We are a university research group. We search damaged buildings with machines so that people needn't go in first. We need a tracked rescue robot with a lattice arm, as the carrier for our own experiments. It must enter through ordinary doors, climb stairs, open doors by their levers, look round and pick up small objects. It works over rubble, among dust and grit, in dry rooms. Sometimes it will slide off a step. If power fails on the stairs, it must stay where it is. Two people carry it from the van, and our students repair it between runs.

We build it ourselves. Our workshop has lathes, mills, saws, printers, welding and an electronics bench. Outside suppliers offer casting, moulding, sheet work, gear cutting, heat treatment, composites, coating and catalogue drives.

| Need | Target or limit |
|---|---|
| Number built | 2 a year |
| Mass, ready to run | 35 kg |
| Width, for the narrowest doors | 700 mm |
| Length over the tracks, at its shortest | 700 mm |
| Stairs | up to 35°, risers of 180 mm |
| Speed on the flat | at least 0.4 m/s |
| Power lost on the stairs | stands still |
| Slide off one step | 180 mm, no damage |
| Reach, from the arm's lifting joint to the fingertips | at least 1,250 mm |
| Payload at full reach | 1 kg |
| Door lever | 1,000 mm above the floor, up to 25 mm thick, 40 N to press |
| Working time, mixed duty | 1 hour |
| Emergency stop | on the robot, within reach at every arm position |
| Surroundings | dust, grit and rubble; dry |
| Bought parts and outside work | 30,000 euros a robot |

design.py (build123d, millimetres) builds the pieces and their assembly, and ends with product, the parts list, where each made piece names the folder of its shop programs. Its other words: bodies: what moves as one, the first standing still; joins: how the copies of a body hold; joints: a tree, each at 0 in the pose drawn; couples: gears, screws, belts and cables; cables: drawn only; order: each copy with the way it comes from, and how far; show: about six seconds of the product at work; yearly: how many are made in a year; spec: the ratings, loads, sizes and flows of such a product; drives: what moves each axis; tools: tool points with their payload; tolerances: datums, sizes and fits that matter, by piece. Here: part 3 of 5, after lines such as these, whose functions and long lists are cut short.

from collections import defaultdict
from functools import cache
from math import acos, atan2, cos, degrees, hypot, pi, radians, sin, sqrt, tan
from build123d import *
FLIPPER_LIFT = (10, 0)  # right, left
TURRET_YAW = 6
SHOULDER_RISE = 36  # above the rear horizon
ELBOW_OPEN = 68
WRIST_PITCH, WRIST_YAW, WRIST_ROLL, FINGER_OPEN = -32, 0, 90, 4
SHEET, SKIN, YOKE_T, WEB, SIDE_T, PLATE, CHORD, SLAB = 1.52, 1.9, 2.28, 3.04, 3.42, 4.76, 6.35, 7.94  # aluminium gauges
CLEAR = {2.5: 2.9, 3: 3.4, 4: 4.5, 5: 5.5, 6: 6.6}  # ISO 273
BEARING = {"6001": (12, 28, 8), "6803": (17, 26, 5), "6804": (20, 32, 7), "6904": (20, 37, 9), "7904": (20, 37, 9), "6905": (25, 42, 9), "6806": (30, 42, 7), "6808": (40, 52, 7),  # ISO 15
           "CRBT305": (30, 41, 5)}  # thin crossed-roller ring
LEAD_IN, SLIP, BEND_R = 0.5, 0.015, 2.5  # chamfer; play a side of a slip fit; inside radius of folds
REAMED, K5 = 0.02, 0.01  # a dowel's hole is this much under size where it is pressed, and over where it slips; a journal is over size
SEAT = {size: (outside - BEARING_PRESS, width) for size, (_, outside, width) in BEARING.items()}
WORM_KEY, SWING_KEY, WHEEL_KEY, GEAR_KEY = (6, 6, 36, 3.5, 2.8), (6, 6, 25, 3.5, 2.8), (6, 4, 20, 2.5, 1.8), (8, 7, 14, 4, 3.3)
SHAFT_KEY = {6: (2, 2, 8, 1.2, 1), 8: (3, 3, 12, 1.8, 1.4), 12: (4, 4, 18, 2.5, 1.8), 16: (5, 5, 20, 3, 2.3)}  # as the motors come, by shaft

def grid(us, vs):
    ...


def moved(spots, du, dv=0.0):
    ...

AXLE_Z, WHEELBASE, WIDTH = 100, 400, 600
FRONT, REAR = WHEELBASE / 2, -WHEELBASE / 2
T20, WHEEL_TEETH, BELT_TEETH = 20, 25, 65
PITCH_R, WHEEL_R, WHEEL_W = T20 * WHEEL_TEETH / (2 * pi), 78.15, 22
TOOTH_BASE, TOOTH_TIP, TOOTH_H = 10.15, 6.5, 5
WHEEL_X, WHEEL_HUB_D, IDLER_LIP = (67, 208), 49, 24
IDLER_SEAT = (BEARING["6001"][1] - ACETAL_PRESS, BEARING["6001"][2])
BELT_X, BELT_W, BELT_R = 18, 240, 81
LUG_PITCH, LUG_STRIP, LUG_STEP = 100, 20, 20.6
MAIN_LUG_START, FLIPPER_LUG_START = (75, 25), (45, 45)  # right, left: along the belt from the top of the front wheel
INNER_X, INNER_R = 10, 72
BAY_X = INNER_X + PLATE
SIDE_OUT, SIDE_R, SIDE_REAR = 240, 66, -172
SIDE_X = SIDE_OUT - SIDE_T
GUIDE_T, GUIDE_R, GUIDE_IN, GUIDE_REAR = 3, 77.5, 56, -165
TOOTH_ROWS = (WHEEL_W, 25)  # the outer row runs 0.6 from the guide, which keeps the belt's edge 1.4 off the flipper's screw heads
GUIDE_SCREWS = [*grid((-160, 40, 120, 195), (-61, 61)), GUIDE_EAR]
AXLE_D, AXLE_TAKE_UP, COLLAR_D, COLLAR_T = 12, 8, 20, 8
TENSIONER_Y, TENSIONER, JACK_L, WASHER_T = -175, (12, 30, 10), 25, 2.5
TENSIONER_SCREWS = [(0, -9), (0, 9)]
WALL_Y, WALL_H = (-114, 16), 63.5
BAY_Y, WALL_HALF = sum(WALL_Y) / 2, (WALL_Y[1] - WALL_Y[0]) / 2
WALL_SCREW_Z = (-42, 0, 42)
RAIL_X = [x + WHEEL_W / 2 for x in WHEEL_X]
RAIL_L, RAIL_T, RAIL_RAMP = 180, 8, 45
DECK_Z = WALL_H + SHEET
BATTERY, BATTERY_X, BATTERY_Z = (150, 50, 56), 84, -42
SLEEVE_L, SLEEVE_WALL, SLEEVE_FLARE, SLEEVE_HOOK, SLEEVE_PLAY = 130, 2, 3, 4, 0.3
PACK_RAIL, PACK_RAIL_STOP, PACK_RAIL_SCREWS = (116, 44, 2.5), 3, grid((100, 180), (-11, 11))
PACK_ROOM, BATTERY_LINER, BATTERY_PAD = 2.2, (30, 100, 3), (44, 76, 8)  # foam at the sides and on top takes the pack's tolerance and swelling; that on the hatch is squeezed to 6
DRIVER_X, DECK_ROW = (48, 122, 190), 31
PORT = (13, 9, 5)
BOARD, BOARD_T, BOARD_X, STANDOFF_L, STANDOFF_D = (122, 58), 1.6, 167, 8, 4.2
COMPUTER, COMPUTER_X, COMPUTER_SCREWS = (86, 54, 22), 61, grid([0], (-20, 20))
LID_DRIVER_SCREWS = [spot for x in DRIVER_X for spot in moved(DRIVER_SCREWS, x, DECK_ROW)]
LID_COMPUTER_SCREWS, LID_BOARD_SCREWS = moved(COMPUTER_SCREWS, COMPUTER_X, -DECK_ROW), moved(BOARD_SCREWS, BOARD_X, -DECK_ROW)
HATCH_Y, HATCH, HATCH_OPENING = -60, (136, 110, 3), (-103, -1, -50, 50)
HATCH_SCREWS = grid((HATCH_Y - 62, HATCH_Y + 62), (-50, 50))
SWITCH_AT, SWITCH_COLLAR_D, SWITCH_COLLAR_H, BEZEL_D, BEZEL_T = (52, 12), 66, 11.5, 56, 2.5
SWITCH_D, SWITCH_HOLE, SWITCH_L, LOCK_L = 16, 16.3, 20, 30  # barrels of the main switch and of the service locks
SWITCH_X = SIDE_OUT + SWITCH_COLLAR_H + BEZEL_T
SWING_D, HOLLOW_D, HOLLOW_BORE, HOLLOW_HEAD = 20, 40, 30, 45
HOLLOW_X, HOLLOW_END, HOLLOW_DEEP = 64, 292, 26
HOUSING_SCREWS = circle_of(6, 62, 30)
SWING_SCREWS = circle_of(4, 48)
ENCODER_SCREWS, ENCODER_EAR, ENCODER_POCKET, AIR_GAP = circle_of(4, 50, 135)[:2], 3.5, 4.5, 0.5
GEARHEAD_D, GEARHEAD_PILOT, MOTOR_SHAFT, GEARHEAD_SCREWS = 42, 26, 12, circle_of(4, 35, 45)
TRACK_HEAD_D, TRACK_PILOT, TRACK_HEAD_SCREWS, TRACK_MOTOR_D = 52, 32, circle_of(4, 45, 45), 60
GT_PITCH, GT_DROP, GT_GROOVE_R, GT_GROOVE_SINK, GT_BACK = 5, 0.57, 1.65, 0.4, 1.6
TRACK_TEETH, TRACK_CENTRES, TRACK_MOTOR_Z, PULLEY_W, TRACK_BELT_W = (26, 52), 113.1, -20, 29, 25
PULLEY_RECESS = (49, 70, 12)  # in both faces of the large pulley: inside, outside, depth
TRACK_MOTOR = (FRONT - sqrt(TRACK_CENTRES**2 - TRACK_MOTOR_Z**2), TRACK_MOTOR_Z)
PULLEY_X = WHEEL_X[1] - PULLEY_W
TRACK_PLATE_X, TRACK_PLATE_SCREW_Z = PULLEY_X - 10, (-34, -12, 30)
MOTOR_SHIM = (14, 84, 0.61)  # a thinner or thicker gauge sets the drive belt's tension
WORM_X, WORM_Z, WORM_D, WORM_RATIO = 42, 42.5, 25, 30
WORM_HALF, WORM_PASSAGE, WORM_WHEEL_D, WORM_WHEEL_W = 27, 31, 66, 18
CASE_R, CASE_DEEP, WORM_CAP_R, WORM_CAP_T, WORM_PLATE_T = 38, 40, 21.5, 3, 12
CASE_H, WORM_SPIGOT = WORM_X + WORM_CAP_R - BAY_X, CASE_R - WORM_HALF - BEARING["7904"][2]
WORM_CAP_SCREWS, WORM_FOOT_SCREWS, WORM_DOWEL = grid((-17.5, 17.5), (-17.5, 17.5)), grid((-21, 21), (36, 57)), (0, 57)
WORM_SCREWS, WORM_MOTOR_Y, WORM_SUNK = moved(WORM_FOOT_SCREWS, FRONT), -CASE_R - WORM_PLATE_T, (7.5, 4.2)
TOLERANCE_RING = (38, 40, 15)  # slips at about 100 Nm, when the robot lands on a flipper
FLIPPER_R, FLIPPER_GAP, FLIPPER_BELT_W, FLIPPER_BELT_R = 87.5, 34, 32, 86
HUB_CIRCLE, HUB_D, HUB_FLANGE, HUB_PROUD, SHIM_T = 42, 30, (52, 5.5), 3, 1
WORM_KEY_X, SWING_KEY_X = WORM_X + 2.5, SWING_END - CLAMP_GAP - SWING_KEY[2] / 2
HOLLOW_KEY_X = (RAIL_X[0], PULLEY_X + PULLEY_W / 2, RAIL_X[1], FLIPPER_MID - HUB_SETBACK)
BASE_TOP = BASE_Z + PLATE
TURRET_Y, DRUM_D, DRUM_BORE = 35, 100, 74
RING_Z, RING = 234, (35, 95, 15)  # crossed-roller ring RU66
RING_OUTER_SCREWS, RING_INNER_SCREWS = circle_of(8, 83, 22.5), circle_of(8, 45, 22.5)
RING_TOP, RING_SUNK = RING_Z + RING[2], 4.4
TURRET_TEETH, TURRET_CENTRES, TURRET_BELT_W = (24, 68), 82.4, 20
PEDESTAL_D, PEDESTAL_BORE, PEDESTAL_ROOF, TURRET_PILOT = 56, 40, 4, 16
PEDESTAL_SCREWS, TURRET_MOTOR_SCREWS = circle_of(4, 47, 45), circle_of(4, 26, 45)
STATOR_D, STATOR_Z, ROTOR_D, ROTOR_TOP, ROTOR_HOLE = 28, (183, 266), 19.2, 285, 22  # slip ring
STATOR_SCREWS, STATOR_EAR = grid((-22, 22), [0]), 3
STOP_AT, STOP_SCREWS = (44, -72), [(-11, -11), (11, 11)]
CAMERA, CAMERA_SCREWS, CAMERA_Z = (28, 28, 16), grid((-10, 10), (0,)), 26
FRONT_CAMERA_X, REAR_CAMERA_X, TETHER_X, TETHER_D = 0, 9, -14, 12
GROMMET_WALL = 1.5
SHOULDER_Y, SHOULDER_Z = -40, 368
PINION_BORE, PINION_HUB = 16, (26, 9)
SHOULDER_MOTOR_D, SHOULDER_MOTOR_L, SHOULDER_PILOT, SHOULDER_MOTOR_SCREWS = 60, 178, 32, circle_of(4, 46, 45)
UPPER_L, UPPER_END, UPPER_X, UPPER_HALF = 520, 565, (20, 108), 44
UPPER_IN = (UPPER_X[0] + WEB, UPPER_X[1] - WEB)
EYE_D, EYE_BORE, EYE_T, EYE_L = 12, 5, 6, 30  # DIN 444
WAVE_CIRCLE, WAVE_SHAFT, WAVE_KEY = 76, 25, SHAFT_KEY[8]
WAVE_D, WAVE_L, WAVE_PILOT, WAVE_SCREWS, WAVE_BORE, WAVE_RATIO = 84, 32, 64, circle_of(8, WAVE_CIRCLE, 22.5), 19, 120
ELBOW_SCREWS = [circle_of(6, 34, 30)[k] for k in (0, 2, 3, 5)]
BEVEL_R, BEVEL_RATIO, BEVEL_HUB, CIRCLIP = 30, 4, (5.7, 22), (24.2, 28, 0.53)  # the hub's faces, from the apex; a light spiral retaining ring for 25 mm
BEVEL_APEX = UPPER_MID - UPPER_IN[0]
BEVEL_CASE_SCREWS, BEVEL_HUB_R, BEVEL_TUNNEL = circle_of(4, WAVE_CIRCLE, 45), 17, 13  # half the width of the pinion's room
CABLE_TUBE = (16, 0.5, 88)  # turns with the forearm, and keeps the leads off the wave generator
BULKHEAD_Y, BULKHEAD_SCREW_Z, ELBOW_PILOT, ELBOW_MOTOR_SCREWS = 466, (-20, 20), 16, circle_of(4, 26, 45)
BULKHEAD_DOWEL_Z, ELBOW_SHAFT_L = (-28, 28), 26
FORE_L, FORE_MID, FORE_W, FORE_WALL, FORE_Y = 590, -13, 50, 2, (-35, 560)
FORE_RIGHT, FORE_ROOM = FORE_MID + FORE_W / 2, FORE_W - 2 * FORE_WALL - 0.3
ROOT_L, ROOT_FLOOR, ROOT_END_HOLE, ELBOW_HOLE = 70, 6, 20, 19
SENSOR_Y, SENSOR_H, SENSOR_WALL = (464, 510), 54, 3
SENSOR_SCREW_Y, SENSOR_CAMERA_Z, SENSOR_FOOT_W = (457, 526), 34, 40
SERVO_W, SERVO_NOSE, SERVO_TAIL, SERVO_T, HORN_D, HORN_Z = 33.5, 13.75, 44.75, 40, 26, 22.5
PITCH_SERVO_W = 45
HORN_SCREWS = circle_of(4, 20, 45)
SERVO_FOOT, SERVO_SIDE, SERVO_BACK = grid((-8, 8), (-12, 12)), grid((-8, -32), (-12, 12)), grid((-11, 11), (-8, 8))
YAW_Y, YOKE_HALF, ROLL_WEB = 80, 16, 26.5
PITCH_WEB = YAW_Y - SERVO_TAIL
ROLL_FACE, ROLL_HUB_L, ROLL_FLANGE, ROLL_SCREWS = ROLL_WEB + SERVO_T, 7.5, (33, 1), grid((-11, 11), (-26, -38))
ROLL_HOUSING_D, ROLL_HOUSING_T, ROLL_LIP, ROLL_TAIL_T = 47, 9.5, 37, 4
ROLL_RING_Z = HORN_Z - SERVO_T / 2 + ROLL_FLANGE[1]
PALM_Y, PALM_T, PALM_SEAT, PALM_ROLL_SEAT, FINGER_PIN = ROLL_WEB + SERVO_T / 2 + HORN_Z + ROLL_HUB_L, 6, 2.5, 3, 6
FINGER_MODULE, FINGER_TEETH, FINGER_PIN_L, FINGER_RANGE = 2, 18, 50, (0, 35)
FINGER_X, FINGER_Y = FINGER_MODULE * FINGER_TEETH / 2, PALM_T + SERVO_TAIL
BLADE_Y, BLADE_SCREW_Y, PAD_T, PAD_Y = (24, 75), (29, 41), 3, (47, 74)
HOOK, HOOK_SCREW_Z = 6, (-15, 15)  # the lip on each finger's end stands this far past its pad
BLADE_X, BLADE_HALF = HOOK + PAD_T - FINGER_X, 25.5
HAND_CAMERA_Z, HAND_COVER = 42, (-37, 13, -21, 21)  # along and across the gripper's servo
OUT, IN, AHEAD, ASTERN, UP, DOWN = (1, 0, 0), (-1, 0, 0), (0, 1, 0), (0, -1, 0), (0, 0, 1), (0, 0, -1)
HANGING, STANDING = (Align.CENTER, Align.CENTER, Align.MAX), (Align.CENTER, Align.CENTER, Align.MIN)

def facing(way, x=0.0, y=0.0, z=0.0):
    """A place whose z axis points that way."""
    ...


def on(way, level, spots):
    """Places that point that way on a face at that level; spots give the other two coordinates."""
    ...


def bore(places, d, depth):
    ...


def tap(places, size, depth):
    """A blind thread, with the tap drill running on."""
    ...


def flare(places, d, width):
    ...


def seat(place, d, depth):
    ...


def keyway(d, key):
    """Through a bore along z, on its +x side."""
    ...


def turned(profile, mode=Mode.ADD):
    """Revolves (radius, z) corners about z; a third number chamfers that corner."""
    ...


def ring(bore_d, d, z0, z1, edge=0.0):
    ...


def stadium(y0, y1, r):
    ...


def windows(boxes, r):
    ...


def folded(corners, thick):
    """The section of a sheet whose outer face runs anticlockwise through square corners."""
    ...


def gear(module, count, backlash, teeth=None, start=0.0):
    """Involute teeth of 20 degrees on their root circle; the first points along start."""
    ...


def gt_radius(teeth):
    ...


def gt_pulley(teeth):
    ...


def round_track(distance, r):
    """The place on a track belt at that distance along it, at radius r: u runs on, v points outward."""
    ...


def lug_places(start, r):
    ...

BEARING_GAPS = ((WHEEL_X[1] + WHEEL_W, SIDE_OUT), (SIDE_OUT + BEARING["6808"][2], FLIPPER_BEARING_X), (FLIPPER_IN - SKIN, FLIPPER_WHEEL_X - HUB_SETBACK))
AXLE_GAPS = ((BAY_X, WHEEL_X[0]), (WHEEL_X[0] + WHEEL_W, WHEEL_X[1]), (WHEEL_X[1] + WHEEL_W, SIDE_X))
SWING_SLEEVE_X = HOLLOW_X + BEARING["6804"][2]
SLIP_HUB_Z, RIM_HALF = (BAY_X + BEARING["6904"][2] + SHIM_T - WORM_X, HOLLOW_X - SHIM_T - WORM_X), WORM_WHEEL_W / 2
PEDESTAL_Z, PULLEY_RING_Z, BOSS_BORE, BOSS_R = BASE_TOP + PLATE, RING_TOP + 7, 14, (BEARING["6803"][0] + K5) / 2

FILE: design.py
@cache
def make_sensor_box():
    length, wall = SENSOR_Y[1] - SENSOR_Y[0], SENSOR_WALL
    with BuildPart() as part:
        with Locations((0, SENSOR_Y[0], 0)):
            Box(FORE_W, length, SENSOR_H, align=(Align.CENTER, Align.MIN, Align.MIN))
        extrude(windows([(-SENSOR_FOOT_W / 2, SENSOR_FOOT_W / 2, SENSOR_SCREW_Y[0] - 6, SENSOR_SCREW_Y[1] + 6)], 4), amount=wall)
        with Locations((0, SENSOR_Y[0], wall)):
            Box(FORE_W - 2 * wall, length - wall, SENSOR_H - 2 * wall, align=(Align.CENTER, Align.MIN, Align.MIN), mode=Mode.SUBTRACT)
        bore(on(UP, wall, grid([0], SENSOR_SCREW_Y)), CLEAR[3], wall)
        bore(on(AHEAD, SENSOR_Y[1], moved(CAMERA_SCREWS, 0, SENSOR_CAMERA_Z)), CLEAR[3], wall)
        bore(on(AHEAD, SENSOR_Y[1], [(0, SENSOR_CAMERA_Z)]), 9, wall)
    return part.part


# ================================================================ wrist and hand
def yoke(web, web_screws):
    """Straddles a servo about z; its web's outer face is at y = web."""
    out = HORN_Z + YOKE_T
    with BuildPart() as part:
        extrude(Plane.YZ * folded([(-YOKE_HALF, -out), (web, -out), (web, out), (-YOKE_HALF, out)], YOKE_T), amount=YOKE_HALF, both=True)
        extrude(Rot(0, 0, 90) * stadium(0, 2 * web, YOKE_HALF), amount=2 * out, both=True, mode=Mode.INTERSECT)
        bore(on(UP, out, HORN_SCREWS), CLEAR[2.5], 2 * out)
        bore([facing(UP, z=out)], 8.5, 2 * out)
        bore(on(AHEAD, web, web_screws), CLEAR[2.5], YOKE_T)
    return part.part


@cache
def make_pitch_yoke():
    return yoke(PITCH_WEB, [(z, x) for x, z in SERVO_FOOT])


@cache
def make_yaw_yoke():
    return yoke(ROLL_WEB, SERVO_BACK)


ROLL_JOURNAL = (BEARING["CRBT305"][0] + K5) / 2
ROLL_HUB = [(6, 0), (ROLL_FLANGE[0] / 2, 0), (ROLL_FLANGE[0] / 2, ROLL_FLANGE[1]), (ROLL_JOURNAL, ROLL_FLANGE[1]), (ROLL_JOURNAL, ROLL_HUB_L, LEAD_IN), (6, ROLL_HUB_L)]
ROLL_SEAT_DEEP = ROLL_RING_Z + BEARING["CRBT305"][2]


@cache
def make_roll_hub():
    with BuildPart() as part:
        turned(ROLL_HUB)
        bore(on(UP, ROLL_HUB_L, HORN_SCREWS), CLEAR[2.5], ROLL_HUB_L)
    return part.part


@cache
def make_roll_housing():
    """Lies on the roll servo's face; a pull on the hand goes into the lip in front of the bearing."""
    with BuildPart() as part:
        with BuildSketch() as outline:
            Circle(ROLL_HOUSING_D / 2)
            add(windows([(-SERVO_W / 2, SERVO_W / 2, -SERVO_TAIL + 2, 0)], 3))
            fillet(outline.vertices().filter_by(lambda v: abs(hypot(v.X, v.Y) - ROLL_HOUSING_D / 2) < 0.01 and v.Y < -1), 7)
        extrude(amount=ROLL_TAIL_T)
        Cylinder(ROLL_HOUSING_D / 2 - 0.5, ROLL_HOUSING_T, align=STANDING)
        bore([facing(DOWN)], ROLL_LIP, ROLL_HOUSING_T)
        seat(facing(DOWN), SEAT["CRBT305"][0], ROLL_SEAT_DEEP)
        bore(on(UP, ROLL_TAIL_T, ROLL_SCREWS), CLEAR[2.5], ROLL_TAIL_T)
    return part.part


PALM_FACE = FINGER_X - SERVO_W / 2
PALM_SERVO_SCREWS = moved(SERVO_SIDE, FINGER_Y)


@cache
def make_palm():
    half = HORN_Z - 0.3
    with BuildPart() as part:
        with BuildSketch() as outline:
            Polygon((-27, 0), (FINGER_X + SERVO_W / 2, 0), (FINGER_X + SERVO_W / 2, PALM_T), (PALM_FACE, PALM_T), (PALM_FACE, FINGER_Y + 8), (-27, FINGER_Y + 8), align=None)
            fillet(outline.vertices().group_by(Axis.X)[0], 5)
        extrude(amount=half, both=True)
        extrude(Plane.XZ.offset(-PALM_T) * windows([(-16, 16, 0, HAND_CAMERA_Z + 14)], 4), amount=PALM_T, dir=ASTERN)
        extrude(windows([(-22, -11, 22, 37)], 3), amount=half, both=True, mode=Mode.SUBTRACT)
        bore(on(AHEAD, FINGER_Y + 8, HORN_SCREWS), 5.4, FINGER_Y + 8 - PALM_ROLL_SEAT)
        bore(on(AHEAD, PALM_ROLL_SEAT, HORN_SCREWS), CLEAR[2.5], PALM_ROLL_SEAT)
        bore(on(IN, -27, PALM_SERVO_SCREWS), 5.4, 27 + PALM_FACE - PALM_SEAT)
        bore(on(OUT, PALM_FACE, PALM_SERVO_SCREWS), CLEAR[2.5], PALM_SEAT)
        bore(on(AHEAD, PALM_T, moved(CAMERA_SCREWS, 0, HAND_CAMERA_Z)), CLEAR[3], PALM_T)
        # The camera's angled plug lies in this slot, so that its lead leaves outside the circle that the roll servo's tail and housing take
        with BuildSketch(Plane.XZ):
            SlotCenterPoint((0, HAND_CAMERA_Z + 10), (0, HAND_CAMERA_Z), 9)
        extrude(amount=-PALM_T, mode=Mode.SUBTRACT)
        bore(on(UP, half, [(-FINGER_X, FINGER_Y)]), FINGER_PIN + 0.1, 2 * half)
    return part.part


@cache
def make_hand_cover():
    """Takes the knocks on the outer side of the gripper's servo."""
    with BuildPart() as part:
        extrude(windows([HAND_COVER], 3), amount=SHEET)
        bore(on(UP, SHEET, SERVO_SIDE), CLEAR[2.5], SHEET)
    return part.part


BLADE_SCREWS = grid([BLADE_X + CHORD / 2], BLADE_SCREW_Y)


def finger_arm(start, teeth):
    """Turns about the origin; its gear sector faces the other finger, toward -x."""
    with BuildSketch() as outline:
        add(gear(FINGER_MODULE, FINGER_TEETH, 0.3, teeth, start))
        Polygon((-9, 10), (15, 3), (BLADE_X + CHORD + 3, PAD_Y[0] - 1), (BLADE_X - 1.5, PAD_Y[0] - 1), (BLADE_X - 1.5, BLADE_Y[0]), align=None)
    extrude(outline.sketch, amount=WEB)
    bore(on(UP, WEB, BLADE_SCREWS), CLEAR[3], WEB)


@cache
def make_driven_arm():
    with BuildPart() as part:
        finger_arm(180, range(-1, 4))
        bore(on(UP, WEB, HORN_SCREWS), CLEAR[2.5], WEB)
    return part.part


@cache
def make_follower_arm():
    with BuildPart() as part:
        finger_arm(180 + 180 / FINGER_TEETH, range(-2, 4))
        bore([facing(UP, z=WEB)], FINGER_PIN + 0.2, WEB)
    return part.part


@cache
def make_finger_blade():
    with BuildPart() as part:
        with BuildSketch():
            add(windows([(BLADE_Y[0], PAD_Y[0] + 5, -HORN_Z, HORN_Z)], 1))
            add(windows([(PAD_Y[0] - 0.5, BLADE_Y[1], -BLADE_HALF, BLADE_HALF)], 2))
        extrude(amount=CHORD)
        edge = grid(BLADE_SCREW_Y, [CHORD / 2])
        tap(on(AHEAD, HORN_Z, edge) + on(ASTERN, -HORN_Z, edge) + on(OUT, BLADE_Y[1], grid(HOOK_SCREW_Z, [CHORD / 2])), 3, 8)
    return part.part


@cache
def make_finger_lip():
    """Lies across the blade's end; x = 0 is the blade's inner face."""
    with BuildPart() as part:
        extrude(windows([(0.2 - HOOK - PAD_T, CHORD + 1, -BLADE_HALF, BLADE_HALF)], 2), amount=WEB)
        bore(on(UP, WEB, grid([CHORD / 2], HOOK_SCREW_Z)), CLEAR[3], WEB)
    return part.part


@cache
def make_finger_pad():
    with BuildPart() as part:
        extrude(windows([(*PAD_Y, -BLADE_HALF, BLADE_HALF)], 1), amount=PAD_T)
    return part.part


# ================================================================ bought parts
@cache
def make_screw(standard):
    kind, size = standard.split()
    d, length = map(float, size.lstrip("M").split("x"))
    head, high = {"ISO4762": (1.5 * d + 1, d), "ISO7380": (1.9 * d - 0.9 * (d == 6), 0.55 * d), "TAPPING": (1.9 * d, 0.8 * d), "ISO10642": (2.24 * d, 0)}[kind]
    top = {"ISO4762": [(d / 2, 0), (head / 2, 0), (head / 2, high, d / 10), (0, high)], "ISO10642": [(d / 2, (d - head) / 2), (head / 2, 0), (0, 0)]}.get(
        kind, [(d / 2, 0), (head / 2, 0), (head / 2, high / 5), (0.38 * head, 0.72 * high), (0.22 * head, high), (0, high)])
    with BuildPart() as part:
        turned([(0, -length), (d / 2, -length, d / 10), *top])
        with BuildSketch(Plane.XY.offset(high)):
            RegularPolygon(d * (0.4 if kind == "ISO4762" else 0.31), 6, major_radius=False)
        extrude(amount=-0.4 * d, mode=Mode.SUBTRACT)
    return part.part


@cache
def make_ring(bore_d, d, width, inner_edge=0.0, outer_edge=0.0):
    with BuildPart() as part:
        turned([(r, z, edge) if edge else (r, z) for r, z, edge in ((bore_d / 2, 0, inner_edge), (d / 2, 0, outer_edge), (d / 2, width, outer_edge), (bore_d / 2, width, inner_edge))])
    return part.part


def make_inner_ring(bearing):
    d, outside, width = BEARING[bearing]
    return make_ring(d, d + 0.32 * (outside - d), width, inner_edge=0.3)


def make_outer_ring(bearing):
    d, outside, width = BEARING[bearing]
    return make_ring(d + 0.32 * (outside - d) + 0.2, outside, width, outer_edge=0.3)


@cache
def make_key(key):
    with BuildPart() as part:
        with BuildSketch(Plane.YZ):
            SlotOverall(key[2], key[0], rotation=90)
        extrude(amount=key[1])
    return part.part


@cache
def make_nut(d, flats, height):
    with BuildPart() as part:
        with BuildSketch():
            RegularPolygon(flats / 2, 6, major_radius=False)
            Circle(d / 2, mode=Mode.SUBTRACT)
        extrude(amount=height)
    return part.part


# Motors: steps of (diameter, length) from the mounting face back, pilot, shaft, its length, screw size, screws
TRACK_DRIVE = (((TRACK_HEAD_D, 78), (TRACK_MOTOR_D, 44), (52, 28)), TRACK_PILOT, MOTOR_SHAFT, 36, 5, TRACK_HEAD_SCREWS)
FLIPPER_DRIVE = (((GEARHEAD_D, 55), (40, 54), (34, 8)), GEARHEAD_PILOT, MOTOR_SHAFT, 22, 4, GEARHEAD_SCREWS)
TURRET_DRIVE = (((32, 43), (30, 42), (28, 22)), TURRET_PILOT, 8, 28, 3, TURRET_MOTOR_SCREWS)
SHOULDER_DRIVE = (((SHOULDER_MOTOR_D, 66), (SHOULDER_MOTOR_D - 3, 7), (SHOULDER_MOTOR_D, 89), (SHOULDER_MOTOR_D - 3, 2), (SHOULDER_MOTOR_D, SHOULDER_MOTOR_L - 164)), SHOULDER_PILOT, PINION_BORE, 26, 5, SHOULDER_MOTOR_SCREWS)
ELBOW_DRIVE = (((35, 71), (40, 38), (32, 14)), ELBOW_PILOT, 6, ELBOW_SHAFT_L, 3, ELBOW_MOTOR_SCREWS)


def motor_length(drive):
    return sum(length for _, length in drive[0])


def make_motor(drive):
    steps, pilot, shaft, _, size, screws = drive
    with BuildPart() as part:
        Cylinder(pilot / 2 - SLIP, 2, align=STANDING)
        back = 0
        for d, length in steps:
            with Locations((0, 0, -back)):
                Cylinder(d / 2, length, align=HANGING)
            back += length
        bore([facing(UP, z=2)], shaft + 0.1, 22)
        bore(on(UP, 0, screws), size, 2 * size)
    return part.part


def make_motor_shaft(drive):
    shaft, length = drive[2:4]
    key = SHAFT_KEY[shaft]
    with BuildPart() as part:
        turned([(0, -19.9), (shaft / 2 - SLIP, -19.9), (shaft / 2 - SLIP, length, LEAD_IN), (0, length)])
        with Locations((shaft / 2, 0, length - 1)):
            Box(2 * (key[1] - key[3]), key[0], key[2], align=HANGING)
    return part.part


@cache
def make_pulley(teeth, width, bore_d, key, flange=0):
    with BuildPart() as part:
        extrude(gt_pulley(teeth), amount=width)
        if flange:
            for z in (0, width - 1.5):
                with Locations((0, 0, z)):
                    Cylinder(flange / 2, 1.5, align=STANDING)
        bore([facing(UP, z=width)], bore_d, width)
        keyway(bore_d, key)
    return part.part


def make_track_pulley():
    inside, outside, deep = PULLEY_RECESS
    with BuildPart() as part:
        add(make_pulley(TRACK_TEETH[1], PULLEY_W, HOLLOW_D, WHEEL_KEY))
        for z in (0, PULLEY_W - deep):
            turned(ring(inside, outside, z, z + deep), Mode.SUBTRACT)
    return part.part


TURRET_PULLEY_Z = RING_TOP + 0.5


def make_turret_motor_pulley():
    _, outside, width = BEARING["6803"]
    deep = PULLEY_RING_Z + width - TURRET_PULLEY_Z
    with BuildPart() as part:
        add(make_pulley(TURRET_TEETH[0], TURRET_BELT_W + 3.4, 8, SHAFT_KEY[8], 44))
        seat(facing(DOWN), outside - K5, deep)
        bore([facing(DOWN)], outside - 3, deep + 0.5)
    return part.part


@cache
def make_drive_belt(teeth, centres, width):
    """Runs round the large pulley at the origin and the small one on +x."""
    small, large = map(gt_radius, teeth)
    turn = acos((large - small) / centres)
    with BuildPart() as part:
        for grow, mode in ((GT_BACK, Mode.ADD), (0, Mode.SUBTRACT)):
            with BuildSketch():
                touch = [(x + (r + grow) * cos(turn), (r + grow) * sin(turn)) for x, r in ((centres, small), (0, large))]
                Polygon(*touch, *[(x, -y) for x, y in touch[::-1]], align=None)
                Circle(large + grow)
                with Locations((centres, 0)):
                    Circle(small + grow)
            extrude(amount=width, mode=mode)
    return part.part


def make_track_belt(width, r, rows, lug_start, tooth_start=0.0):
    """A green band with T20 teeth in rows of (offset, width); it lies flat under each bonded lug."""
    with BuildSketch() as tooth:
        Polygon((-TOOTH_TIP / 2, -TOOTH_H), (TOOTH_TIP / 2, -TOOTH_H), (TOOTH_BASE / 2, 0), (TOOTH_BASE / 2, 1), (-TOOTH_BASE / 2, 1), (-TOOTH_BASE / 2, 0), align=None)
    teeth = Sketch([round_track(tooth_start + k * T20, WHEEL_R) * tooth.sketch.face() for k in range(BELT_TEETH)])
    with BuildPart() as part:
        with BuildSketch():
            add(stadium(REAR, FRONT, r))
            with Locations(*lug_places(lug_start, r)):
                Rectangle(LUG_STRIP, 1.5, align=(Align.CENTER, Align.MAX))
            add(stadium(REAR, FRONT, WHEEL_R), mode=Mode.SUBTRACT)
        extrude(amount=width)
        for offset, row in rows:
            extrude(Pos(0, 0, offset) * teeth, amount=row)
    return part.part


def make_main_belt(side):
    return make_track_belt(BELT_W, BELT_R, [(x - BELT_X, row) for x, row in zip(WHEEL_X, TOOTH_ROWS)], MAIN_LUG_START[side])


def make_flipper_belt(side):
    return make_track_belt(FLIPPER_BELT_W, FLIPPER_BELT_R, [((FLIPPER_BELT_W - WHEEL_W) / 2, WHEEL_W)], FLIPPER_LUG_START[side], -radians(FLIPPER_LIFT[side]) * PITCH_R)


@cache
def make_worm():
    # It has a socket for the gearhead's shaft; the thread is drawn as its pitch cylinder
    journal, end = (BEARING["7904"][0] + K5) / 2, WORM_HALF + BEARING["7904"][2] - 0.5
    with BuildPart() as part:
        turned([(0, -end - 10), (journal, -end - 10, LEAD_IN), (journal, -WORM_HALF), (WORM_D / 2, -WORM_HALF), (WORM_D / 2, WORM_HALF),
                (journal, WORM_HALF), (journal, end, LEAD_IN), (0, end)])
        seat(facing(DOWN, z=-end - 10), MOTOR_SHAFT, 19)
        key = SHAFT_KEY[MOTOR_SHAFT]
        with Locations((MOTOR_SHAFT / 2, 0, -end - 10)):
            Box(2 * key[4], key[0], 19, align=STANDING, mode=Mode.SUBTRACT)
    return part.part


@cache
def make_worm_wheel():
    # A bronze rim, drawn to the tips of its teeth and throated to the worm's pitch cylinder
    with BuildPart() as part:
        turned(ring(TOLERANCE_RING[1], WORM_WHEEL_D, -RIM_HALF, RIM_HALF))
        Torus(WORM_Z, WORM_D / 2 + 0.2, mode=Mode.SUBTRACT)
    return part.part


@cache
def make_encoder():
    with BuildPart() as part:
        with BuildSketch():
            for u, v in ENCODER_SCREWS:
                SlotCenterPoint((u / 2, v / 2), (u, v), 9)
        extrude(amount=ENCODER_EAR)
        Cylinder(20, 9, align=STANDING)
        bore([facing(DOWN)], 32, ENCODER_POCKET)
        bore(on(UP, ENCODER_EAR, ENCODER_SCREWS), CLEAR[3], ENCODER_EAR)
    return part.part


@cache
def make_encoder_magnet(d, high):
    """Its head is the end screw of a shaft, and bears on the bearing's inner ring."""
    with BuildPart() as part:
        turned([(0, -10), (3, -10, LEAD_IN), (3, 0), (d / 2, 0), (d / 2, high, LEAD_IN), (0, high)])
    return part.part


def make_module(size, screws=(), depth=8):
    """A bought electronic unit that stands on z = 0, with tapped holes in its foot."""
    with BuildPart() as part:
        Box(*size, align=STANDING)
        fillet(part.edges().filter_by(Axis.Z), 2)
        if screws:
            bore(on(DOWN, 0, screws), 3, depth)
    return part.part


def make_controller(size, screws, ports):
    """A module with a keyed socket for each of its leads."""
    length, width, height = size
    with BuildPart() as part:
        add(make_module((length, width, height - PORT[2]), screws))
        with Locations(*[(*spot, height) for spot in ports.values()]):
            Box(*PORT, align=HANGING)
            Box(PORT[0] - 2, PORT[1] - 2, PORT[2] - 1, align=HANGING, mode=Mode.SUBTRACT)
            with Locations((0, PORT[1] / 2)):
                Box(3, 3, PORT[2] - 1, align=HANGING, mode=Mode.SUBTRACT)
    return part.part


@cache
def make_camera():
    with BuildPart() as part:
        add(make_module(CAMERA, CAMERA_SCREWS))
        with Locations((0, 0, CAMERA[2])):
            Cylinder(8, 12, align=STANDING)
        flare([facing(UP, z=CAMERA[2] + 12)], 9, 2)
    return part.part


def make_slewing_ring(outer):
    middle = (RING[0] + RING[1]) / 2
    with BuildPart() as part:
        if outer:
            turned(ring(middle + 0.2, RING[1], 0, RING[2], LEAD_IN))
            bore(on(UP, RING[2], RING_OUTER_SCREWS), CLEAR[4], RING[2])
            bore(on(UP, RING[2], RING_OUTER_SCREWS), 8, RING_SUNK)
        else:
            turned(ring(RING[0], middle, 0, RING[2]))
            bore(on(UP, RING[2], RING_INNER_SCREWS), 4, RING[2])
    return part.part


def make_stop_switch():
    with BuildPart() as part:
        add(make_module((32, 32, 32), STOP_SCREWS))
        with Locations((0, 0, 32)):
            Cylinder(11, 7, align=STANDING)
    return part.part


def make_stop_button():
    with BuildPart() as part:
        turned([(0, 39), (9, 39), (9, 42), (14.5, 42), (14.5, 57, 2.5), (0, 57)])
    return part.part


def make_panel_switch(length):
    with BuildPart() as part:
        turned([(0, -length), (SWITCH_D / 2, -length), (SWITCH_D / 2, 0), (9, 0), (9, 2, LEAD_IN), (0, 2)])
    return part.part


def make_lock_barrel():
    with BuildPart() as part:
        turned([(0, 2), (6, 2), (6, 3.5, LEAD_IN), (0, 3.5)])
        with Locations((0, 0, 3.5)):
            Box(7, 1.5, 1, align=HANGING, mode=Mode.SUBTRACT)
    return part.part


def make_slip_ring_stator():
    low, high = (z - BASE_TOP for z in STATOR_Z)
    with BuildPart() as part:
        with BuildSketch():
            Circle(STATOR_D / 2 + 3)
            add(stadium(STATOR_SCREWS[0][0], STATOR_SCREWS[1][0], 5))
        extrude(amount=STATOR_EAR)
        turned([(0, low), (STATOR_D / 2, low, LEAD_IN), (STATOR_D / 2, high, LEAD_IN), (0, high)])
        bore([facing(UP, z=high)], ROTOR_D + 0.1, 20)
        bore(on(UP, STATOR_EAR, STATOR_SCREWS), CLEAR[3], STATOR_EAR)
    return part.part


def make_slip_ring_rotor():
    low, high = STATOR_Z[1] - 19.9 - BASE_TOP, ROTOR_TOP - BASE_TOP
    with BuildPart() as part:
        turned([(0, low), (ROTOR_D / 2, low), (ROTOR_D / 2, high, LEAD_IN), (0, high)])
    return part.part


def make_main_switch_button():
    with BuildPart() as part:
        turned([(0, 2), (6, 2), (6, 4.5, LEAD_IN), (0, 4.5)])
    return part.part


def make_grommet(hole, thick):
    r, wall = hole / 2, GROMMET_WALL
    with BuildPart() as part:
        turned([(r - wall, -wall, LEAD_IN), (r + wall, -wall, LEAD_IN), (r + wall, 0), (r, 0), (r, thick), (r + wall, thick), (r + wall, thick + wall, LEAD_IN), (r - wall, thick + wall, LEAD_IN)])
    return part.part


def make_cable_bush():
    r, bore_r, length = ELBOW_HOLE / 2, CABLE_TUBE[0] / 2 - CABLE_TUBE[1], ROOT_FLOOR + FORE_WALL - 0.2
    with BuildPart() as part:
        turned([(bore_r, -length), (r, -length, LEAD_IN), (r, 0), (r + 1.5, 0), (r + 1.5, 1.5), (bore_r, 1.5, 1)])
    return part.part


def make_tether_socket():
    with BuildPart() as part:
        turned([(0, -9), (TETHER_D / 2, -9), (TETHER_D / 2, 0), (8, 0), (8, 16), (4.5, 26), (0, 26)])
    return part.part


def make_eye_bolt():
    with BuildPart() as part:
        Cylinder(EYE_D / 2, EYE_T)
        with Locations(facing(OUT)):
            Cylinder(2.5, EYE_L, align=STANDING)
        Cylinder(EYE_BORE / 2, EYE_T, mode=Mode.SUBTRACT)
    return part.part


WAVE_OUT = FORE_RIGHT - UPPER_IN[0]


def make_wave_case():
    with BuildPart() as part:
        turned([(25.1, -WEB), (WAVE_PILOT / 2 - SLIP, -WEB), (WAVE_PILOT / 2 - SLIP, 0), (WAVE_D / 2, 0), (WAVE_D / 2, WAVE_L, LEAD_IN),
                (WAVE_SHAFT / 2 + 0.05, WAVE_L), (WAVE_SHAFT / 2 + 0.05, 24), (25.1, 24)])
        bore(on(DOWN, 0, WAVE_SCREWS) + on(UP, WAVE_L, BEVEL_CASE_SCREWS), 3, 9)
    return part.part


def make_flexspline():
    with BuildPart() as part:
        turned([(CABLE_TUBE[0] / 2 + 0.025, WAVE_OUT, LEAD_IN), (25, WAVE_OUT, LEAD_IN), (25, 23.8), (24, 23.8), (24, 4), (CABLE_TUBE[0] / 2 + 0.025, 4)])
        bore(on(DOWN, WAVE_OUT, ELBOW_SCREWS), 5, 10)
    return part.part


def make_wave_generator():
    """Its shoulder sets the bevel wheel's mounting distance, and a retaining ring takes the thrust."""
    key, r, groove_r = WAVE_KEY, WAVE_SHAFT / 2 - SLIP, CIRCLIP[0] / 2
    shoulder, groove = (BEVEL_APEX + z for z in BEVEL_HUB)
    with BuildPart() as part:
        turned([(WAVE_BORE / 2, 4.2), (r, 4.2), (r, 14), (23.9, 14), (23.9, 22), (r, 22), (r, WAVE_L + 0.5), (r + 2, WAVE_L + 0.5), (r + 2, shoulder), (r, shoulder), (r, groove),
                (groove_r, groove), (groove_r, groove + 0.6), (r, groove + 0.6), (r, groove + 4, LEAD_IN), (WAVE_BORE / 2, groove + 4, LEAD_IN)])
        with Locations((WAVE_SHAFT / 2, 0, BEVEL_APEX + 15)):
            Box(2 * (key[1] - key[3]), key[0], 12)
    return part.part


def make_circlip(bore_d, d, thick):
    with BuildPart() as part:
        turned(ring(bore_d, d, 0, thick))
        Box(d, 3, 3 * thick, align=(Align.MIN, Align.CENTER, Align.CENTER), mode=Mode.SUBTRACT)
    return part.part


def make_bevel_wheel():
    # The teeth are drawn as their pitch cone, whose apex is the origin
    with BuildPart() as part:
        turned([(WAVE_SHAFT / 2, BEVEL_HUB[0]), (22, 22 / BEVEL_RATIO + 0.2), (BEVEL_R, BEVEL_R / BEVEL_RATIO + 0.2), (BEVEL_R - 1, 11), (BEVEL_HUB_R, 11), (BEVEL_HUB_R, BEVEL_HUB[1]), (WAVE_SHAFT / 2, BEVEL_HUB[1])])
        keyway(WAVE_SHAFT, WAVE_KEY)
    return part.part


def make_bevel_pinion():
    # Its blind bore bottoms on the motor's shaft. The teeth are drawn as their pitch cone, whose apex is the origin
    key, back = SHAFT_KEY[6], -42
    deep = BULKHEAD_Y + ELBOW_SHAFT_L - UPPER_L - back
    with BuildPart() as part:
        turned([(0, back), (7, back), (7, -BEVEL_R), (BEVEL_R / BEVEL_RATIO, -BEVEL_R), (22 / BEVEL_RATIO, -22), (0, -22)])
        seat(facing(DOWN, z=back), 6, deep)
        with Locations((3, 0, back)):
            Box(2 * key[4], key[0], deep, align=STANDING, mode=Mode.SUBTRACT)
    return part.part


# Servos: width, nose, tapped holes, and whether there is an idler
FOOT_HOLES = on(ASTERN, -SERVO_TAIL, SERVO_FOOT)
SERVO = (SERVO_W, SERVO_NOSE, FOOT_HOLES + on(IN, -SERVO_W / 2, SERVO_SIDE) + on(OUT, SERVO_W / 2, SERVO_SIDE), True)
PITCH_SERVO = (PITCH_SERVO_W, PITCH_SERVO_W / 2, FOOT_HOLES, True)
ROLL_SERVO = (SERVO_W, SERVO_NOSE, on(DOWN, -SERVO_T / 2, SERVO_BACK) + on(UP, SERVO_T / 2, ROLL_SCREWS), False)


def make_servo(kind):
    width, nose, holes, idler = kind
    with BuildPart() as part:
        extrude(windows([(-width / 2, width / 2, -SERVO_TAIL, nose)], width / 10), amount=SERVO_T / 2, both=True)
        bore([facing(UP, z=SERVO_T / 2), *[facing(DOWN, z=-SERVO_T / 2)] * idler], HORN_D + 0.4, 2.2)
        bore([facing(UP, z=SERVO_T / 2)], 10.1, SERVO_T if idler else 20)
        bore(holes, 2.5, 5)
    return part.part


@cache
def make_horn(idler):
    with BuildPart() as part:
        with Locations(facing(UP, z=HORN_Z), *[facing(DOWN, z=-HORN_Z)] * idler):
            Cylinder(HORN_D / 2, 4.5, align=HANGING)
            Cylinder(5, HORN_Z if idler else HORN_Z - 0.1, align=HANGING)
        bore(on(UP, HORN_Z, HORN_SCREWS) + on(DOWN, -HORN_Z, HORN_SCREWS) * idler, 2.5, 4.5)
    return part.part


@cache
def make_pin(d, length):
    with BuildPart() as part:
        turned([(0, 0), (d / 2, 0, d / 10), (d / 2, length, d / 10), (0, length)])
    return part.part


# ================================================================ places, bodies and order of assembly
AT, BODIES, JOINS, JOINTS, COUPLES = defaultdict(list), defaultdict(list, chassis=[]), [], [], []
SCREW_NAMES = {"ISO4762": "Cap screw", "ISO7380": "Button screw", "ISO10642": "Countersunk screw", "TAPPING": "Tapping screw"}
SCREWS = {}
CAP, BUTTON, SUNK, TAPPING = SCREW_NAMES
KEY_UP = Rot(0, 0, 90)

SIDE_NAMES = ("right", "left")
SIDES = [Pos(0, 0, AXLE_Z) * Rot(0, turn, 0) for turn in (0, 180)]  # the left module is the right one turned over
BAYS = [Pos(0, BAY_Y, AXLE_Z) * Rot(0, 0, turn) for turn in (0, 180)]
AXLES = [side * Pos(0, FRONT) for side in SIDES]
FLIPPERS = [axle * Rot(-lift, 0, 0) for axle, lift in zip(AXLES, FLIPPER_LIFT)]
FLOOR = Pos(0, 0, 0)
TABLE = Pos(0, TURRET_Y) * Rot(0, 0, TURRET_YAW)
SHOULDER = TABLE * Pos(0, SHOULDER_Y, SHOULDER_Z)
UPPER = SHOULDER * Rot(180 - SHOULDER_RISE, 0, 0)
FORE = UPPER * Pos(0, UPPER_L) * Rot(ELBOW_OPEN - 180, 0, 0)
WRIST = FORE * Pos(FORE_MID, FORE_L)
PITCHED = WRIST * Rot(WRIST_PITCH, 0, 0)
YAWED = PITCHED * Pos(0, YAW_Y) * Rot(0, 0, WRIST_YAW)
HAND = YAWED * Pos(0, PALM_Y) * Rot(0, WRIST_ROLL, 0)
FINGERS = [HAND * Rot(0, turn, 0) * Pos(FINGER_X, FINGER_Y) * Rot(0, 0, -FINGER_OPEN) for turn in (0, 180)]


def point(place, *spot):
    return [round(c, 3) for c in (place * Pos(*spot or (0, 0, 0))).position]


def heading(place, way=UP):
    return tuple(round(c, 6) + 0.0 for c in (place * Pos(*way)).position - place.position)


def join(how, copy, *others):
    JOINS.extend([copy, other, how] for other in others)


def hinge(name, on_body, place, way, limits=None, drawn=0):
    """Each joint has the name of the body that it moves."""
    JOINTS.append({"name": name, "type": "hinge", "on": on_body, "moves": name, "at": point(place), "axis": heading(place, way)})
    if limits:
        JOINTS[-1]["range"] = [limit - drawn for limit in limits]


def couple(follower, leader, *between, **how):
    COUPLES.append({"follows": follower, "drive": leader, "between": list(between), **how})

class Bench:
    """Pieces that go together step by step, placed in one frame."""

    def __init__(self, frame, body="chassis"):
        self.frame, self.body, self.steps = frame, body, []

    def copy(self, name, place, body=None):
        AT[name].append(self.frame * place)
        BODIES[body or self.body].append(f"{name}-{len(AT[name])}")
        return f"{name}-{len(AT[name])}"

    def step(self, copies, way=None, travel=60):
        """The way that the copies come from is a direction, or a list of moves outward from their place."""
        if isinstance(way, list):
            self.steps.append({"put": copies, "path": [heading(self.frame, move) for move in way]})
        else:
            self.steps.append({"put": copies, **({"from": heading(self.frame, way), "travel": travel} if way else {})})
        return copies

    def put(self, name, place, way=None, travel=60, body=None):
        return self.step([self.copy(name, place, body)], way, travel)[0]

    def put_all(self, name, places, way, travel=60):
        return self.step([self.copy(name, place) for place in places], way, travel)

    def unit(self, parts, way=None, travel=60):
        """The parts of one bought unit, each as name, place and body."""
        return self.step([self.copy(*part) for part in parts], way, travel)

    def bearing(self, size, place, way, seat_copy, inner_body, outer_body=None, travel=40):
        """Presses the outer ring into its seat, and gives the inner one."""
        inner, outer = self.unit([(f"Inner ring {size}", place, inner_body), (f"Outer ring {size}", place, outer_body)], way, travel)
        join("press", outer, seat_copy)
        return inner

    def screws(self, kind, size, places, body=None, travel=None):
        """Those that go into metal are set with medium thread lock."""
        name = f"{SCREW_NAMES[kind]} {size}"
        SCREWS[name] = f"{kind} {size}"
        self.step([self.copy(name, place, body) for place in places], heading(places[0]), travel or float(size.split("x")[1]) + 8)

    def belt(self, name, place):
        self.steps.append({"put": [self.copy(name, place)], "in_place": "wound"})
        return self.steps[-1]["put"][0]

    def take(self, name, group, way=None, travel=60):
        self.steps.append({"group": name, "steps": group.steps})
        self.step(["@" + name], way, travel)


def track_module(k):
    """An inner plate with its swing shaft, worm drive, walls, track motor and rear axle."""
    side, frame = SIDE_NAMES[k], SIDES[k]
    flipper, worm, motor = f"{side} flipper", f"{side} worm", f"{side} track motor"
    module = Bench(frame)
    module.put("Inner plate", facing(OUT, INNER_X))

    swing = Bench(FLIPPERS[k], flipper)
    lifted = Rot(FLIPPER_LIFT[k], 0, 0)
    seat_copy = swing.put("Swing housing", lifted * facing(OUT, BAY_X), body="chassis")
    swing.bearing("6904", facing(OUT, BAY_X), IN, seat_copy, flipper, "chassis")
    shaft = swing.put("Swing shaft", facing(OUT, BAY_X) * KEY_UP, OUT)
    swing.put("Shim ring", facing(OUT, BAY_X + BEARING["6904"][2]), OUT, 300)
    join("press", shaft, swing.put("Worm key", key_place(WORM_KEY_X, SWING_D, WORM_KEY), UP))
    clutch, middle = Bench(FLIPPERS[k], flipper), facing(OUT, WORM_X) * KEY_UP
    hub = clutch.put("Slip hub", middle)
    spring = clutch.put("Tolerance ring", middle * Pos(0, 0, -RIM_HALF), OUT)
    wheel = clutch.put("Worm wheel", middle, OUT)
    join("press", spring, hub, wheel)
    join("snap", clutch.put("Rim retaining ring", middle * Pos(0, 0, RIM_HALF), OUT, 30), hub)
    swing.take(f"{side} worm wheel", clutch, OUT, 300)
    swing.put("Flipper magnet", facing(IN, BAY_X), IN)
    module.take(f"{side} swing shaft", swing, OUT)
    module.screws(CAP, "M4x14", on(IN, INNER_X, moved(SWING_SCREWS, FRONT)))
    module.put("Encoder", facing(IN, INNER_X, FRONT), IN)
    module.screws(CAP, "M3x8", on(IN, INNER_X - ENCODER_EAR, moved(ENCODER_SCREWS, FRONT)))

    box = Bench(AXLES[k])
    case = box.put("Worm housing", facing(OUT, BAY_X))
    box.bearing("6806", facing(OUT, BAY_X + CASE_DEEP), IN, case, flipper, travel=60)
    join("press", case, box.put("Dowel pin", facing(OUT, INNER_X, *WORM_DOWEL), IN))
    module.take(f"{side} worm case", box, OUT, 320)
    module.screws(CAP, "M4x12", on(IN, INNER_X, WORM_SCREWS))
    module.put("Shim ring", facing(OUT, HOLLOW_X - SHIM_T, FRONT), OUT, 260, flipper)
    axis = frame * Pos(WORM_X, FRONT, WORM_Z)
    drive = Bench(axis)
    front = drive.bearing("7904", facing(AHEAD, y=WORM_HALF), AHEAD, case, worm)
    # The case's front stays open for the anvil, which backs the front inner ring and then the worm's end
    screw = drive.put("Worm", facing(AHEAD), ASTERN, 100, worm)
    join("press", screw, front, drive.bearing("7904", facing(ASTERN, y=-WORM_HALF), ASTERN, case, worm))
    mount, face = Bench(axis), facing(AHEAD, y=WORM_MOTOR_Y)
    mount.put("Worm motor plate", facing(ASTERN, y=-CASE_R))
    mount.unit([("Flipper motor", face), ("Flipper motor shaft", face, worm)], ASTERN)
    mount.screws(CAP, "M4x14", on(AHEAD, -CASE_R - WORM_SUNK[1], GEARHEAD_SCREWS))
    drive.take(f"{side} flipper motor", mount, ASTERN)
    drive.screws(CAP, "M4x20", on(ASTERN, WORM_MOTOR_Y, WORM_CAP_SCREWS), travel=150)
    drive.put("Worm shim", facing(AHEAD, y=CASE_R - WORM_SPIGOT), AHEAD)
    drive.put("Worm cap", facing(AHEAD, y=CASE_R), AHEAD)
    drive.screws(BUTTON, "M4x10", on(AHEAD, CASE_R + WORM_CAP_T, WORM_CAP_SCREWS))
    module.steps += drive.steps

    module.put("Rear axle", facing(OUT, INNER_X, REAR), OUT)
    module.put("Draw eye", facing(IN, INNER_X, REAR), IN)
    module.screws(SUNK, "M6x16", [facing(IN, INNER_X - SLAB, REAR)])

    wall, mount, face = Bench(frame), Bench(frame), facing(OUT, TRACK_PLATE_X, *TRACK_MOTOR)
    wall.put("Cross wall", facing(ASTERN, y=WALL_Y[1] + SLAB / 2))
    wall.put("Motor shim", facing(ASTERN, TRACK_PLATE_X + SLAB / 2, WALL_Y[1] + SLAB / 2 + MOTOR_SHIM[2]), AHEAD)
    mount.put("Track motor plate", face)
    _, spindle = mount.unit([("Track motor", face), ("Track motor shaft", face, motor)], IN)
    mount.screws(SUNK, "M5x16", on(OUT, TRACK_PLATE_X + SLAB, moved(TRACK_HEAD_SCREWS, *TRACK_MOTOR)))
    join("glue", spindle, mount.put("Track motor pulley", facing(OUT, PULLEY_X, *TRACK_MOTOR), OUT, body=motor))
    wall.take(f"{side} track motor", mount, AHEAD)
    wall.screws(CAP, "M4x16", on(ASTERN, WALL_Y[1] - SLAB / 2, grid([TRACK_PLATE_X + SLAB / 2], TRACK_PLATE_SCREW_Z)))
    module.take(f"{side} front wall", wall, OUT, 320)
    module.put("Cross wall", facing(ASTERN, y=WALL_Y[0] + SLAB / 2), OUT, 320)
    module.screws(CAP, "M4x12", on(IN, INNER_X, grid(WALL_Y, WALL_SCREW_Z)))

    hinge(flipper, "chassis", AXLES[k], heading(SIDES[k].inverse(), IN))
    hinge(worm, "chassis", axis, AHEAD)
    couple(worm, flipper, screw, wheel, ratio=WORM_RATIO, unit=True)
    return module


def key_place(x, d, key):
    return facing(OUT, x) * KEY_UP * Pos(d / 2 - key[3], 0, 0)


def tensioner(bench):
    """The jack screw pushes the axle's collar back; the collar's screw then clamps both ends of the axle."""
    thick = TENSIONER[2]
    bench.put("Tensioner", facing(OUT, SIDE_OUT, TENSIONER_Y), OUT)
    bench.screws(CAP, "M4x16", on(OUT, SIDE_OUT + thick, moved(TENSIONER_SCREWS, TENSIONER_Y)))
    bench.screws(CAP, f"M5x{JACK_L}", [facing(AHEAD, SIDE_OUT + thick / 2, REAR + COLLAR_D / 2 + JACK_L)], travel=JACK_L)


def idler(frame, x, body, carrier):
    """A wheel on two bearings with a sleeve between them; gives its bench and the wheel."""
    bench = Bench(frame, body)
    wheel = bench.put("Idler wheel", facing(OUT, x) * KEY_UP)
    bench.bearing("6001", facing(OUT, x), IN, wheel, carrier)
    bench.put("Idler sleeve", facing(OUT, x + IDLER_SEAT[1]), OUT, 30, carrier)
    bench.bearing("6001", facing(IN, x + WHEEL_W), OUT, wheel, carrier)
    return bench, wheel


def drive_wheel(bench, place, body, travel, setback=0):
    """Presses a hub into a wheel and slides them onto the hollow shaft; gives the wheel."""
    pair = Bench(bench.frame, body)
    wheel = pair.put("Drive wheel", place * KEY_UP)
    join("press", wheel, pair.put("Wheel hub", place * KEY_UP * Pos(0, 0, -setback), OUT, 30))
    bench.take(f"{wheel} and hub", pair, OUT, travel)
    return wheel


def panel_switch(bench, names, place, wall):
    bench.unit([(name, place) for name in names], heading(place))
    bench.put("Switch nut", place * facing(DOWN, z=-wall), heading(place, DOWN), 60)


def lugged_belt(frame, body, name, lug, x, start, r):
    bench, face = Bench(frame, body), facing(OUT, x)
    belt = bench.put(name, face)
    across = Plane((LUG_STRIP / 2, 0, 0), x_dir=UP, z_dir=IN).location
    join("glue", belt, *bench.put_all(lug, [face * place * across for place in lug_places(start, r)], OUT, 260))
    return bench, belt


def bay(k, chassis):
    """Lid with the electronics, floor with the battery's rail, and the slide rails that hold both. All leads are plugged from below, before the floor goes on."""
    side, frame = SIDE_NAMES[k], BAYS[k]
    floor, lid, both = Bench(frame), Bench(frame), Bench(frame)
    floor.put("Bay floor", Pos(0, 0, -DECK_Z))
    floor.put("Battery rail", Pos(0, 0, -WALL_H), UP)
    floor.screws(TAPPING, "2.9x9.5", on(DOWN, -DECK_Z, PACK_RAIL_SCREWS))
    # The standoffs are clinched
    join("press", lid.put("Bay lid", Pos(0, 0, WALL_H)), *lid.put_all("Standoff", on(DOWN, DECK_Z, LID_BOARD_SCREWS), UP))
    lid.put("Power board", facing(DOWN, BOARD_X, -DECK_ROW, DECK_Z - STANDOFF_L) * Rot(0, 0, 180), DOWN)  # plug and fuses toward the hatch
    lid.screws(BUTTON, "M3x8", on(DOWN, DECK_Z - STANDOFF_L - BOARD_T, LID_BOARD_SCREWS))
    lid.put_all("Motor driver", on(DOWN, WALL_H, grid(DRIVER_X, [DECK_ROW])), DOWN)
    lid.put(("Computer", "Network switch")[k], facing(DOWN, COMPUTER_X, -DECK_ROW, WALL_H), DOWN)
    lid.screws(BUTTON, "M3x8", on(UP, DECK_Z, LID_DRIVER_SCREWS + LID_COMPUTER_SCREWS))
    for name, deck_bench, way in (("lid", lid, UP), ("floor", floor, DOWN)):
        both.take(f"{side} bay {name}", deck_bench, [(0, 0, 3 * way[2]), (260, 0, 0)])
        both.put_all("Slide rail", on(way, way[2] * (DECK_Z + RAIL_T / 2), grid(RAIL_X, [0])), way)
        both.screws(SUNK, "M4x16", on(way, way[2] * (DECK_Z + RAIL_T), grid(RAIL_X, (-WALL_HALF, WALL_HALF))))
    chassis.steps += both.steps


def battery(k, chassis):
    """The pack in its lined sleeve, through the hatch."""
    pack, fitting = Bench(BAYS[k]), Bench(BAYS[k])
    sleeve = pack.put("Battery sleeve", Pos(0, 0, -WALL_H))
    for way, size in ((AHEAD, BATTERY[1]), (ASTERN, BATTERY[1]), (DOWN, BATTERY[2])):
        wall = Pos(BATTERY_X + SLEEVE_L / 2 - 5, 0, BATTERY_Z + BATTERY[2] / 2) * facing(way) * Pos(0, 0, -size / 2 - PACK_ROOM)
        join("glue", sleeve, pack.put("Battery liner", wall * Rot(0, 0, 90), [tuple(4 * w for w in way), (150, 0, 0)]))
    pack.put("Battery", Pos(BATTERY_X + BATTERY[0] / 2, 0, BATTERY_Z), OUT, 200)
    fitting.take(f"{SIDE_NAMES[k]} battery", pack, OUT, 200)
    chassis.steps += fitting.steps


def running_gear(k, chassis):
    """Hollow shaft, wheels, belt and side plate of one side."""
    side, frame = SIDE_NAMES[k], SIDES[k]
    track, motor, flipper = f"{side} track", f"{side} track motor", f"{side} flipper"
    forward = heading(frame.inverse(), IN)
    hollow, front, body = Bench(AXLES[k], track), Bench(AXLES[k], track), Bench(frame)
    shaft = hollow.put("Hollow shaft", facing(OUT, HOLLOW_X) * KEY_UP)
    hollow.bearing("6804", facing(OUT, HOLLOW_X), IN, shaft, flipper)
    hollow.put("Swing sleeve", facing(OUT, SWING_SLEEVE_X), OUT, 240, flipper)
    hollow.bearing("6804", facing(OUT, HOLLOW_END - HOLLOW_DEEP), OUT, shaft, flipper)
    keys = [hollow.put("Wheel key", key_place(HOLLOW_KEY_X[0], HOLLOW_D, WHEEL_KEY), UP)]
    wheels = [drive_wheel(hollow, facing(OUT, WHEEL_X[0]), track, 240)]
    hollow.put("Wheel spacer", facing(OUT, WHEEL_X[0] + WHEEL_W), OUT, 220)
    keys += hollow.put_all("Wheel key", [key_place(x, HOLLOW_D, WHEEL_KEY) for x in HOLLOW_KEY_X[1:3]], UP)
    pulley = hollow.put("Track pulley", facing(OUT, PULLEY_X) * KEY_UP, OUT, 130)
    join("press", shaft, *keys)
    front.take(f"{side} hollow shaft", hollow, OUT, 260)
    chassis.steps += front.steps
    toward = degrees(atan2(TRACK_MOTOR[1], TRACK_MOTOR[0] - FRONT))
    drive_belt = body.belt("Track drive belt", facing(OUT, PULLEY_X + (PULLEY_W - TRACK_BELT_W) / 2, FRONT) * Rot(0, 0, toward))
    wheels.append(drive_wheel(body, facing(OUT, WHEEL_X[1], FRONT), track, 110))
    body.put("Inner bearing spacer", facing(OUT, BEARING_GAPS[0][0], FRONT), OUT, 90, track)
    hinge(track, "chassis", AXLES[k], forward)
    hinge(motor, "chassis", frame * Pos(0, *TRACK_MOTOR), forward)
    couple(motor, track, f"Track motor pulley-{k + 1}", pulley, belt=drive_belt)

    main_belt = f"{side.title()} main belt"
    for row, (x, _), wheel_x, leader in zip(("inner", "middle"), AXLE_GAPS, WHEEL_X, wheels):
        body.put(f"{row.title()} axle spacer", facing(OUT, x, REAR), OUT, 240)
        bench, wheel = idler(frame * Pos(0, REAR), wheel_x, f"{side} {row} idler", "chassis")
        body.take(bench.body, bench, OUT, 200)
        hinge(bench.body, "chassis", bench.frame, forward)
        couple(bench.body, track, wheel, leader, belt=main_belt + "-1")
    body.put("Outer axle spacer", facing(OUT, AXLE_GAPS[2][0], REAR), OUT)
    bay(k, body)
    body.take(main_belt, lugged_belt(frame, "chassis", main_belt, "Main lug", BELT_X, MAIN_LUG_START[k], BELT_R)[0], OUT, 300)

    plate, seat_bench = Bench(frame), Bench(frame)
    plate.put("Side plate", facing(OUT, SIDE_X))
    plate.put("Belt guide", facing(OUT, SIDE_X - GUIDE_T), IN)
    plate.screws(SUNK, "M3x6", on(IN, SIDE_X - GUIDE_T, GUIDE_SCREWS))
    face = facing(OUT, SIDE_OUT, FRONT)
    seat_bench.bearing("6808", face, IN, seat_bench.put("Bearing housing", face), track)
    plate.take(f"{side} side bearing", seat_bench, OUT)
    plate.screws(CAP, "M4x12", on(IN, SIDE_X, moved(HOUSING_SCREWS, FRONT)))
    plate.put("Switch collar", facing(OUT, SIDE_OUT, *SWITCH_AT), OUT)
    plate.put("Switch bezel", facing(OUT, SWITCH_X - BEZEL_T, *SWITCH_AT), OUT)
    panel_switch(plate, ("Service lock", "Service lock barrel"), facing(OUT, SWITCH_X, *SWITCH_AT), SWITCH_X - SIDE_X)
    body.take(f"{side} side plate", plate, OUT, 90)
    body.screws(SUNK, "M4x12", on(OUT, SIDE_OUT, grid(WALL_Y, WALL_SCREW_Z)))
    body.put("Axle collar", facing(OUT, SIDE_OUT, REAR), OUT)
    body.screws(CAP, "M6x20", [facing(OUT, SIDE_OUT + COLLAR_T, REAR)])
    tensioner(body)
    battery(k, body)
    hatch = Bench(frame)
    join("glue", hatch.put("Hatch", facing(OUT, SIDE_OUT)), hatch.put("Battery pad", facing(IN, SIDE_OUT, BAY_Y), IN))
    body.take(f"{side} hatch", hatch, OUT)
    body.screws(BUTTON, "M3x8", on(OUT, SIDE_OUT + HATCH[2], HATCH_SCREWS))
    body.put("Middle bearing spacer", facing(OUT, BEARING_GAPS[1][0], FRONT), OUT, body=track)
    chassis.steps += body.steps
